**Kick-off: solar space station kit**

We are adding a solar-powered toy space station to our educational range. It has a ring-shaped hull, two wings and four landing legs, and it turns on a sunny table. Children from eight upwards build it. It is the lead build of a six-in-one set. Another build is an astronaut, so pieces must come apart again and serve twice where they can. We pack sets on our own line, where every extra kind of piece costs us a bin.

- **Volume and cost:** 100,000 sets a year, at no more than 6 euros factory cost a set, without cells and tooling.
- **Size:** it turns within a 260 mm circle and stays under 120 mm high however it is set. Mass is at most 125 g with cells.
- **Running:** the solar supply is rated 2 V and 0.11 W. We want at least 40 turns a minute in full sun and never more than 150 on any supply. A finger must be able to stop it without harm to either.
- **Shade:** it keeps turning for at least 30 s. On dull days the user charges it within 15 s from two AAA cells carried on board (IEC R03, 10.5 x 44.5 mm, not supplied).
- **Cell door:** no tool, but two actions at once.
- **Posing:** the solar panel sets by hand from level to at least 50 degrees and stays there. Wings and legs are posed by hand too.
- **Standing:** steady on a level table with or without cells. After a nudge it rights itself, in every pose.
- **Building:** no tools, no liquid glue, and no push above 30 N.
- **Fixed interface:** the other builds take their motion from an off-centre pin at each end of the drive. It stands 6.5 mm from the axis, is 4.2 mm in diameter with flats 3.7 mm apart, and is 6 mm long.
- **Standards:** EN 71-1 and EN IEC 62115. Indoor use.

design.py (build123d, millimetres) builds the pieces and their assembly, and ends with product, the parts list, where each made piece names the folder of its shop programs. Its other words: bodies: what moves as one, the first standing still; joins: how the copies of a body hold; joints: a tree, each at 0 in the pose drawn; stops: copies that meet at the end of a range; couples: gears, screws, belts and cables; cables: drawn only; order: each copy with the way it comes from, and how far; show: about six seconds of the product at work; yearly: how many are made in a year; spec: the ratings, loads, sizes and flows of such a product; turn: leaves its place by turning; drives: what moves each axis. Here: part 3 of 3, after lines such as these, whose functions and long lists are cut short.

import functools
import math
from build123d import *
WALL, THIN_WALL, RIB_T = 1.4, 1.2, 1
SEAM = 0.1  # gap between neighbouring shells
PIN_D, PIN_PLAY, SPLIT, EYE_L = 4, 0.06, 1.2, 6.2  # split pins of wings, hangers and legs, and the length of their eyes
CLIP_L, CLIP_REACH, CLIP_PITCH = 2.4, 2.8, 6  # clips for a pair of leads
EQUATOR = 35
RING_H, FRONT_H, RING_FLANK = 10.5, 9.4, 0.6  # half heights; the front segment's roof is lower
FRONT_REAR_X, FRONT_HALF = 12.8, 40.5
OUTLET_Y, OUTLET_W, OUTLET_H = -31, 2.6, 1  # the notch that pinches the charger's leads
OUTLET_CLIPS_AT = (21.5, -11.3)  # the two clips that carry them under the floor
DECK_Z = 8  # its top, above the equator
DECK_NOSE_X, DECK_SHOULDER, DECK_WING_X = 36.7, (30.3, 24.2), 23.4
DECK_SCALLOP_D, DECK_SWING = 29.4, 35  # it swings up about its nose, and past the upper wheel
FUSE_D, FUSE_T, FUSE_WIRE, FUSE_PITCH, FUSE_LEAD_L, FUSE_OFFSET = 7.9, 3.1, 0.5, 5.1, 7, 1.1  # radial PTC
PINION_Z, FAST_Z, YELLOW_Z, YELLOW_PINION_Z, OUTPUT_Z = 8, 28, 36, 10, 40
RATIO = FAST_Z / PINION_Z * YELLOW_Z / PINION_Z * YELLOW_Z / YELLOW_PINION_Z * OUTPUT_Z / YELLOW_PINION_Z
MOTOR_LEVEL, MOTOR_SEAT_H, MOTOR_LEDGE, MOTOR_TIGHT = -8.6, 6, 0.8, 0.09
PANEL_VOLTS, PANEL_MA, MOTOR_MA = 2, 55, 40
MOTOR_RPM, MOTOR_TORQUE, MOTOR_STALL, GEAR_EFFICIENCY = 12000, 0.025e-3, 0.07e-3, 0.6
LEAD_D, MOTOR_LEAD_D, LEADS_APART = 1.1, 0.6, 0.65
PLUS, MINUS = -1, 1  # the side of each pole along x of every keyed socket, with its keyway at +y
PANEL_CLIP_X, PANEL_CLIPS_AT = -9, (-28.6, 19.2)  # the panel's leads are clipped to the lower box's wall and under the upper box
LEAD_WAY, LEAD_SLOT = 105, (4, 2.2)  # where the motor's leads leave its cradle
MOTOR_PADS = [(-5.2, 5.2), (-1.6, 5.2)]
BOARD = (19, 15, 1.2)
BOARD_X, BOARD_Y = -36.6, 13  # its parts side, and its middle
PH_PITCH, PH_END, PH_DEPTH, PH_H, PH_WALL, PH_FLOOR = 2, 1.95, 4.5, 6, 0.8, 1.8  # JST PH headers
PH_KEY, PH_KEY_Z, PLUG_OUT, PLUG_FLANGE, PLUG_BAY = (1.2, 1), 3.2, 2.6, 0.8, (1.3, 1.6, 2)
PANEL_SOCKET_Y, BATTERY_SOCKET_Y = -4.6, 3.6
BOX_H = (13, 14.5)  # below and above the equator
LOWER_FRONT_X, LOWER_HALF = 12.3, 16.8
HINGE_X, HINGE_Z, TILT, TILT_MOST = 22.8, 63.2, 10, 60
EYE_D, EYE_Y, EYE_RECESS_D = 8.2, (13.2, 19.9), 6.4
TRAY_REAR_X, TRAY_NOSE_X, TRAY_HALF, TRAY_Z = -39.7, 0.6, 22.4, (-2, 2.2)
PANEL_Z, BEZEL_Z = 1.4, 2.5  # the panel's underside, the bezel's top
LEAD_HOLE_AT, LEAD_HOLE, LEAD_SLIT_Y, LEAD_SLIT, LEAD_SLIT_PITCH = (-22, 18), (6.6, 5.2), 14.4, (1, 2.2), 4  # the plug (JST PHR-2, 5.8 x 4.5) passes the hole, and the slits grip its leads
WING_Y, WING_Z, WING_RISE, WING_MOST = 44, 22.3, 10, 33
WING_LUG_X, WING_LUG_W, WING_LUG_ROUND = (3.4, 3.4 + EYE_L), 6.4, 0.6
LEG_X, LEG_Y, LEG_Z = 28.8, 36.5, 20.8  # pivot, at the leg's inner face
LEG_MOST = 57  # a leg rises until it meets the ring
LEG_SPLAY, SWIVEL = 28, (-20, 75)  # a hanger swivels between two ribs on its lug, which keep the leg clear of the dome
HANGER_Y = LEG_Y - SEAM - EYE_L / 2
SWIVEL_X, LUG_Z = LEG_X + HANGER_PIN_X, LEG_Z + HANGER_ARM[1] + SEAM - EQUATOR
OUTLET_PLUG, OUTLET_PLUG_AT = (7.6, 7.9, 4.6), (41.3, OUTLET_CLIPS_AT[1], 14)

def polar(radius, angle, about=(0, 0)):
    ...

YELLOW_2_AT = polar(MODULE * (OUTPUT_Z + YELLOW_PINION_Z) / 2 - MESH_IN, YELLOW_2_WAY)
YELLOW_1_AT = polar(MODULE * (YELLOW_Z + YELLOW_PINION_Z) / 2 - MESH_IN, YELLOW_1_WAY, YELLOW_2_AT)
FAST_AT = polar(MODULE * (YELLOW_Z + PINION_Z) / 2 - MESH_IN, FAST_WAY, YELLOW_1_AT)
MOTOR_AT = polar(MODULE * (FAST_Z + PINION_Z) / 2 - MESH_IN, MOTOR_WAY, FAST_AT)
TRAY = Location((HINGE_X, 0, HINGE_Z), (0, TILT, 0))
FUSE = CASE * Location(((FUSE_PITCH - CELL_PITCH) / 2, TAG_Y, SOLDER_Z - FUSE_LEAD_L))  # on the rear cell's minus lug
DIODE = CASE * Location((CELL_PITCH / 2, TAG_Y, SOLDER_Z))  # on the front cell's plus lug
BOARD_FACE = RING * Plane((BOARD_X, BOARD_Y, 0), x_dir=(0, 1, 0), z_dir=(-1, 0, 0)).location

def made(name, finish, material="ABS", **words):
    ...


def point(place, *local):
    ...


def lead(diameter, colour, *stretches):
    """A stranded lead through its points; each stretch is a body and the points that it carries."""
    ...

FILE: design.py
def panel_lead(colour, pole):
    """From the panel's back in a slack loop for the tilt, down through the clip on the lower box, and through two clips under the upper box to the plug."""
    x, y, apart = LEAD_HOLE_AT[0] + pole * LEAD_SLIT_PITCH / 2, LEAD_SLIT_Y, LEADS_APART * pole
    plug_x, plug_y = BOARD_X - PH_H - PLUG_OUT, BOARD_Y + PANEL_SOCKET_Y + pole * PH_PITCH / 2
    wall, under = (PANEL_CLIP_X + apart, LOWER_HALF + LEAD_D / 2), (PANEL_CLIPS_AT[1] + apart, EQUATOR - BOX_H[0] - LEAD_D / 2)
    on_tray = [(x, y, PANEL_Z), (x, y, TRAY_Z[0] - 1), (x, y + 2.4, TRAY_Z[0] - 5.5)]
    loop = [(-1 + 2 * pole, 26, 56), (-4 + apart, 35, 55), (-7 + apart, 33, 49), (wall[0], 24, 47), (wall[0], wall[1] + 1, 43)]
    clipped = [(*wall, EQUATOR + 2 * CLIP_L), (*wall, EQUATOR - CLIP_L), (wall[0] - 2.6, under[0], 24.6 - apart), *[(PANEL_CLIPS_AT[0] + way * CLIP_PITCH, *under) for way in (1.5, 0, -1)]]
    to_plug = [(plug_x + 2, plug_y + 6, 21), (plug_x - 7, plug_y + 1, 25.6), (plug_x - 7.5, plug_y - 0.4, EQUATOR - 2), (plug_x - 3, plug_y - 0.2, EQUATOR), (plug_x + 1.5, plug_y, EQUATOR)]
    return lead(LEAD_D, colour, ("panel", [point(TRAY, *p) for p in on_tray]), ("station", loop + clipped + to_plug))


def motor_lead(colour, pole):
    """From the motor's end cap, out of its cradle and up to the back of the board."""
    (u, v), back = MOTOR_PADS[pole == MINUS], -BOARD[2]
    beside, under = polar(0.75 * MOTOR_LEAD_D * pole, LEAD_WAY - 90, MOTOR_AT), EQUATOR + MOTOR_LEVEL
    in_cradle = [(*polar(along, LEAD_WAY, beside), under - down) for along, down in ((-1.2, 0), (0.8, 1.8), (4.6, 1.9))]
    at_board = [point(BOARD_FACE, *p) for p in ((u - 2, v + 3.4, back - 4.4), (u, v + 1.2, back - 3), (u, v, back))]
    return lead(MOTOR_LEAD_D, colour, ("station", in_cradle + at_board))


def charger_lead(colour, pole):
    """Plus from the diode's cathode, minus from the fuse: through the notch in the rear wall and two clips under the floor to the plug, which can't reach the table."""
    x, y, z = OUTLET_PLUG_AT
    apart, rear, pole_y = LEADS_APART * pole, x - OUTLET_PLUG[0] / 2, y + pole * PH_PITCH
    notch, under = (OUTLET_Y - apart, EQUATOR - OUTLET_H / 2), (y + apart, EQUATOR - RING_H - LEAD_D / 2)
    if pole == PLUS:
        inside = [point(DIODE, *p) for p in ((0, 0, -9.4), (-5, 2, -9), (-13, 1.8, -7))]
    else:
        inside = [point(FUSE, FUSE_PITCH / 2 - back, -out, FUSE_LEAD_L - down) for back, out, down in ((0, 0, 0.6), (3, 3.2, 1.2), (7.6, 2.8, 3))]
    loop = [(FRONT_REAR_X + WALL + 1, *notch), (FRONT_REAR_X - 0.6, *notch), (7.4, notch[0] - 0.6, 31.6), (3.6, notch[0] - 3, 24.6), (3.4 - apart, notch[0] - 3.4, 19.4),
            (7.4 - apart, -30, 17.8), (10.4 - apart, -22, 20.6), (12.8 - apart, y - 2.4 + apart, under[1] - 0.6)]
    clipped = [(OUTLET_CLIPS_AT[0] + way * (CLIP_PITCH + CLIP_L) / 2, *under) for way in (-1, 1)]
    to_plug = [(rear - 8, under[0], under[1] - 2), (rear - 4, pole_y, z + 1.6), (rear, pole_y, z)]
    return lead(LEAD_D, colour, ("station", inside + loop + clipped + to_plug))


def hinge(name, moves, at, axis, on="station", **words):
    return {"name": name, "type": "hinge", "on": on, "moves": moves, "at": list(at), "axis": list(axis), **words}


def put(*copies, way=(0, 0, 1), travel=30):
    return {"put": list(copies), "from": list(way), "travel": travel}


WHITE, GREY, STEEL, ACETAL = "white plastic", "#77736a plastic", "nickel", "acetal (POM)"
UPRIGHT, BELOW, TRAY_UP = (0, 0, 1), (0, 0, -1), [round(v, 4) for v in Plane(TRAY).z_dir]
MOTOR = "coreless DC motor 0612 with knurled shaft, 12000 rpm and 0.05 W at 1.2 V, 3 V at most"
HOLDER = "ABS battery holder for 2 AAA cells in series, with springs and solder lugs"
HOLDER_PARTS = ["Battery case-1", "End contact-1", "End contact-2", "Cell link-1", "Cell spring-1", "Cell spring-2"]
LEGS = [  # body, leg, hanger, the shell that carries it, and its corner of the station
    ("front left leg", "Left leg-1", "Hanger-1", "Front bottom-1", 1, -1), ("rear right leg", "Left leg-2", "Hanger-2", "Right arc bottom-1", -1, 1),
    ("front right leg", "Right leg-1", "Hanger-3", "Front bottom-1", 1, 1), ("rear left leg", "Right leg-2", "Hanger-4", "Left arc bottom-1", -1, -1)]

WING_SIDES = [("left wing", "Wing-1", "Left arc bottom-1", -1), ("right wing", "Wing-2", "Right arc bottom-1", 1)]
PRESSED = [("Dome frame-1", "Dome-1"), ("Dome-1", "Crank wheel-1"), ("Crank wheel-1", "Hex shaft-1"), ("Crank wheel-2", "Hex shaft-1"), ("Output gear-1", "Hex shaft-1"),
           ("Blue pinion-1", "Fast shaft-1"), ("Fast gear-1", "Fast shaft-1"), ("Motor pinion-1", "Motor shaft-1"), ("Motor-1", "Upper box bottom-1"),
           ("Lower box bottom-1", "Upper box bottom-1"), ("Upper box top-1", "Lower box top-1"),
           ("Front top-1", "Front bottom-1"), ("Mast block-1", "Upper box top-1"), ("Panel plug-1", "Panel socket-1"), ("Micro battery-1", "Battery socket-1"),
           *[(f"{hand} arc bottom-1", other) for hand in ("Left", "Right") for other in ("Upper box bottom-1", "Front bottom-1")]]
SNAPPED = [*[(f"{shell} top-1", f"{shell} bottom-1") for shell in ("Lower box", "Upper box", "Left arc", "Right arc")],
           ("Deck-1", "Front bottom-1"), ("Bracket-1", "Deck-1"), ("Bezel-1", "Tray-1")]

product = {
    "name": "Solar space station",
    "yearly": 100000,
    "pieces": {
        **made("Left arc top", WHITE), **made("Left arc bottom", WHITE), **made("Right arc top", WHITE), **made("Right arc bottom", WHITE),
        **made("Front top", WHITE), **made("Front bottom", WHITE), **made("Mast block", WHITE), **made("Bezel", WHITE), **made("Dome frame", WHITE),
        **made("Lower box top", WHITE), **made("Lower box bottom", WHITE), **made("Upper box top", WHITE), **made("Upper box bottom", WHITE),
        **made("Deck", GREY), **made("Crank wheel", GREY), **made("Dome", GREY), **made("Bracket", GREY), **made("Tray", GREY),
        **made("Wing", GREY), **made("Hanger", GREY), **made("Left leg", GREY), **made("Right leg", GREY),
        **made("Motor pinion", WHITE, ACETAL), **made("Fast gear", WHITE, ACETAL), **made("Blue pinion", "blue plastic", ACETAL),
        **made("Yellow gear", "yellow plastic", ACETAL), **made("Output gear", WHITE, ACETAL),
        **made("Gear pin", STEEL, "cold-heading steel C10C"), **made("Fast shaft", STEEL, "cold-heading steel C10C"), **made("Hex shaft", STEEL, "cold-heading steel C10C"),
        **made("Sponge", "#e8e0c8 plastic", "foam"), **made("Motor board", "green plastic", "FR4"),
        "Motor": {"bought": MOTOR, "finish": STEEL, "material": "steel", "grams": 1.6},
        "Motor shaft": {"bought": MOTOR, "finish": STEEL, "material": "steel", "grams": 0.1},
        "Solar panel": {"bought": f"resin-coated solar panel 26 x 35, {PANEL_VOLTS} V {PANEL_MA} mA", "finish": "#232a44 plastic", "material": "epoxy", "grams": 3.6},
        "Panel socket": {"bought": "JST PH header B2B-PH-K, 2 A", "finish": WHITE, "material": "PA6", "grams": 0.15},
        "Battery socket": {"bought": "JST PH header B3B-PH-K, 2 A", "finish": WHITE, "material": "PA6", "grams": 0.2},
        "Panel plug": {"bought": "JST PH plug PHR-2, 2 A", "finish": WHITE, "material": "PA6", "grams": 0.15},
        "Charger plug": {"bought": "3-way in-line connector that mates JST PHR-3, 2 A", "finish": WHITE, "material": "PA6", "grams": 0.3},
        "Micro battery": {"bought": "sleeved supercapacitor 2 F 3 V, 8 x 16, with JST PH plug", "finish": "blue plastic", "material": "aluminium", "grams": 1.7},
        "Battery case": {"bought": HOLDER, "finish": "black plastic", "material": "ABS", "grams": 3.2},
        "End contact": {"bought": HOLDER, "finish": STEEL, "material": "brass", "grams": 0.2},
        "Cell link": {"bought": HOLDER, "finish": STEEL, "material": "brass", "grams": 0.3},
        "Cell spring": {"bought": HOLDER, "finish": STEEL, "material": "spring steel", "grams": 0.1},
        "Diode": {"bought": "silicon diode 1N4001, 1 A, 30 A surge", "finish": "black plastic", "material": "epoxy", "grams": 0.2},
        "Fuse": {"bought": "resettable PTC fuse MF-R050, holds 0.5 A, trips at 1 A", "finish": "yellow plastic", "material": "epoxy", "grams": 0.2},
        "Cell": {"bought": "CELL AAA", "grams": 11.5},
    },
    # The dome, the wheels and the output shaft stay on the table, and the station turns round them.
    # The charger's plug stands out from its clip on 16 mm of lead, and turns with the station.
    "bodies": {
        "pedestal": ["Dome-1", "Dome frame-1", "Crank wheel-1", "Crank wheel-2", "Hex shaft-1", "Output gear-1"],
        "station": ["Lower box bottom-1", "Lower box top-1", "Upper box bottom-1", "Upper box top-1", "Mast block-1", "Gear pin-1", "Gear pin-2", "Motor-1",
                    "Motor board-1", "Panel socket-1", "Battery socket-1", "Panel plug-1", "Micro battery-1", "Left arc bottom-1", "Left arc top-1", "Right arc bottom-1", "Right arc top-1",
                    "Front bottom-1", "Front top-1", "Deck-1", "Bracket-1", *HOLDER_PARTS, "Fuse-1", "Diode-1", "Cell-1", "Cell-2", "Sponge-1", "Charger plug-1"],
        "rotor": ["Motor shaft-1", "Motor pinion-1"],
        "fast shaft": ["Fast shaft-1", "Fast gear-1", "Blue pinion-1"],
        "first yellow gear": ["Yellow gear-1"],
        "second yellow gear": ["Yellow gear-2"],
        "panel": ["Tray-1", "Bezel-1", "Solar panel-1", "Sponge-2", "Sponge-3"],
        **{body: [copy] for body, copy, *_ in WING_SIDES + LEGS},
        **{body + " swivel": [hanger] for body, _, hanger, *_ in LEGS},
    },
    "joins": [
        # Wheels, dome and pegs are pushed by hand onto crush ribs, and pull off for the kit's other builds.
        *[[a, b, "press"] for a, b in PRESSED],
        # Hooks keep these shut. The deck's two also hold the front segment's shells together.
        *[[a, b, "snap"] for a, b in SNAPPED],
        # The sponge pads are self-adhesive on both faces.
        *[[pad, other, "glue"] for pad, others in (("Sponge-1", ("Front bottom-1", "Battery case-1")), ("Sponge-2", ("Tray-1", "Solar panel-1")), ("Sponge-3", ("Tray-1", "Solar panel-1"))) for other in others],
        ["Fuse-1", "End contact-1", "solder"], ["Diode-1", "End contact-2", "solder"],
        ["Panel socket-1", "Motor board-1", "solder"], ["Battery socket-1", "Motor board-1", "solder"],
    ],
    "joints": [
        hinge("spin", "station", (0, 0, EQUATOR), UPRIGHT, on="pedestal"),
        hinge("second yellow gear", "second yellow gear", (*YELLOW_2_AT, EQUATOR), UPRIGHT),
        hinge("first yellow gear", "first yellow gear", (*YELLOW_1_AT, EQUATOR), UPRIGHT),
        hinge("fast shaft", "fast shaft", (*FAST_AT, EQUATOR), UPRIGHT),
        hinge("rotor", "rotor", (*MOTOR_AT, EQUATOR), UPRIGHT),
        hinge("tilt", "panel", (HINGE_X, sum(EYE_Y) / 2, HINGE_Z), (0, 1, 0), range=[-TILT, TILT_MOST - TILT], holds_by=["Tray-1", "Bracket-1"]),
        *[hinge(body, body, (-y * sum(WING_LUG_X) / 2, y * WING_Y, WING_Z), (y, 0, 0), range=[-WING_RISE, WING_MOST - WING_RISE], holds_by=[copy, shell]) for body, copy, shell, y in WING_SIDES],
        *[hinge(body + " swivel", body + " swivel", (x * SWIVEL_X, y * HANGER_Y, EQUATOR + LUG_Z + EYE_L / 2), (0, 0, x * y), range=list(SWIVEL), holds_by=[hanger, shell])
          for body, _, hanger, shell, x, y in LEGS],
        *[hinge(body, body, (x * LEG_X, y * HANGER_Y, LEG_Z), (0, -x, 0), on=body + " swivel", range=[0, LEG_MOST], holds_by=[copy, hanger]) for body, copy, hanger, _, x, y in LEGS],
    ],
    "stops": [
        *[{"joint": "tilt", "at": at, "between": ["Tray-1", "Bracket-1"]} for at in (-TILT, TILT_MOST - TILT)],
        *[{"joint": body, "at": at, "between": [copy, shell]} for body, copy, shell, _ in WING_SIDES for at in (-WING_RISE, WING_MOST - WING_RISE)],
        *[{"joint": body, "at": 0, "between": [copy, hanger]} for body, copy, hanger, *_ in LEGS],
        *[{"joint": body, "at": LEG_MOST, "between": [copy, shell]} for body, copy, _, shell, *_ in LEGS],
        *[{"joint": body + " swivel", "at": at, "between": [hanger, shell]} for body, _, hanger, shell, *_ in LEGS for at in SWIVEL],
    ],
    "couples": [
        {"follows": "second yellow gear", "drive": "spin", "ratio": OUTPUT_Z / YELLOW_PINION_Z, "between": ["Yellow gear-2", "Output gear-1"]},
        {"follows": "first yellow gear", "drive": "second yellow gear", "ratio": -YELLOW_Z / YELLOW_PINION_Z, "between": ["Yellow gear-1", "Yellow gear-2"]},
        {"follows": "fast shaft", "drive": "first yellow gear", "ratio": -YELLOW_Z / PINION_Z, "between": ["Blue pinion-1", "Yellow gear-1"]},
        {"follows": "rotor", "drive": "fast shaft", "ratio": -FAST_Z / PINION_Z, "between": ["Motor pinion-1", "Fast gear-1"]},
    ],
    # Torques are after the gears; the speed is that without load.
    "drives": [{"joint": "spin", "by": ["Motor-1", "Motor shaft-1"], "rated": round(MOTOR_TORQUE * RATIO * GEAR_EFFICIENCY, 4),
                "peak": round(MOTOR_STALL * RATIO * GEAR_EFFICIENCY, 4), "speed": round(6 * MOTOR_RPM / RATIO), "brake": False}],
    # Solar rail: panel, 2 V and 55 mA -> red and black lead -> keyed plug -> J1 of the motor board -> Schottky diode -> motor rail.
    # Motor rail: the motor, 40 mA, on two short leads, and the micro battery in J2. That is a 2 F capacitor, which running flat doesn't harm.
    # In full sun it takes what the motor leaves: the station is back at speed in 2 minutes, and at 1.7 V in 3, which runs it for a minute.
    # There is no switch: the station runs down in the shade.
    # Charger rail: two AAA cells in series, 3 V -> silicon diode -> red lead -> loose plug -> black lead -> PTC fuse, against a short circuit.
    # The micro battery takes 1.8 A at first and has 2.2 V after 10 s. The current dies away by itself, and left plugged in it stays under 2.8 V.
    "cables": [route(colour, pole) for route in (panel_lead, motor_lead, charger_lead) for colour, pole in (("red", PLUS), ("black", MINUS))],
    # The motor comes soldered to its board, and the two are laid in together.
    # The panel and the battery case come with their plugs already on their leads; the last steps put the plugs in place
    "order": [
        {"put": ["Upper box bottom-1"]}, put("Lower box bottom-1"), put("Gear pin-1", "Gear pin-2"),
        {"group": "motor", "steps": [{"put": ["Motor-1", "Motor shaft-1"]}, put("Motor pinion-1")]},
        {"group": "board", "steps": [{"put": ["Motor board-1"]}, put("Panel socket-1", "Battery socket-1", way=(-1, 0, 0))]}, put("@motor", "@board"),
        put("Yellow gear-1"), put("Yellow gear-2"),
        {"group": "output", "steps": [{"put": ["Hex shaft-1"]}, put("Output gear-1")]}, put("@output", travel=40),
        {"group": "fast", "steps": [{"put": ["Fast shaft-1"]}, put("Fast gear-1"), put("Blue pinion-1", way=BELOW)]}, put("@fast"),
        put("Lower box top-1"), put("Upper box top-1"), put("Mast block-1"), put("Crank wheel-1", way=BELOW),
        put("Front bottom-1", way=(1, 0, 0)), put("Left arc bottom-1", "Right arc bottom-1", way=BELOW), put("Sponge-1"),
        {"group": "charger", "steps": [{"put": HOLDER_PARTS}, put("Fuse-1", "Diode-1", way=BELOW)]}, put("@charger"),
        put("Front top-1"), put("Left arc top-1", "Right arc top-1"), put("Crank wheel-2"),
        {"put": ["Cell-2"], "path": [[-4.5, 0, 3.4], [-2.2, 0, 3.4], [0, 0, 30]]}, put("Cell-1"),
        {"put": ["Deck-1"], "turn": {"at": [DECK_NOSE_X + SEAM, 0, EQUATOR + (DECK_Z + FRONT_H) / 2], "axis": [0, 1, 0], "angle": DECK_SWING}, "path": [[-2, 0, 1.2], [0, 0, 30]]},
        *[{"put": [copy], "path": [[9 * y, 0, 0], [0, 0, -25]]} for _, copy, _, y in WING_SIDES],
        put(*[hanger for _, _, hanger, *_ in LEGS], way=BELOW), *[put(copy, way=(0, y, 0)) for _, copy, _, _, _, y in LEGS],
        {"group": "helmet", "steps": [{"put": ["Dome-1"]}, put("Dome frame-1")]}, put("@helmet", way=BELOW),
        {"group": "solar module", "steps": [{"put": ["Tray-1"]}, put("Sponge-2", "Sponge-3", way=TRAY_UP), put("Solar panel-1", way=TRAY_UP), put("Bezel-1", way=TRAY_UP)]},
        put("Bracket-1"), {"put": ["@solar module"], "path": [[0, 5.6, 0], [-11, 0, 4], [0, 0, 30]]},
        put("Panel plug-1", "Micro battery-1", way=(-1, 0, 0)), put("Charger plug-1", way=(1, 0, 0), travel=40),
    ],
    "show": [
        {"move": {"tilt": 35}, "seconds": 1},
        {"move": {"left wing": -WING_RISE, "right wing": -WING_RISE, **{body: 18 for body, *_ in LEGS}, **{body + " swivel": LEG_SPLAY for body, *_ in LEGS}}, "seconds": 0.8},
        {"move": {"spin": 720}, "seconds": 3.4, "steady": True},
        {"move": {"tilt": 0, "left wing": 0, "right wing": 0, **{body + joint: 0 for body, *_ in LEGS for joint in ("", " swivel")}}, "seconds": 0.8},
    ],
    "spec": {"grams": 104, "volts": PANEL_VOLTS, "watts": PANEL_VOLTS * PANEL_MA / 1000},
}
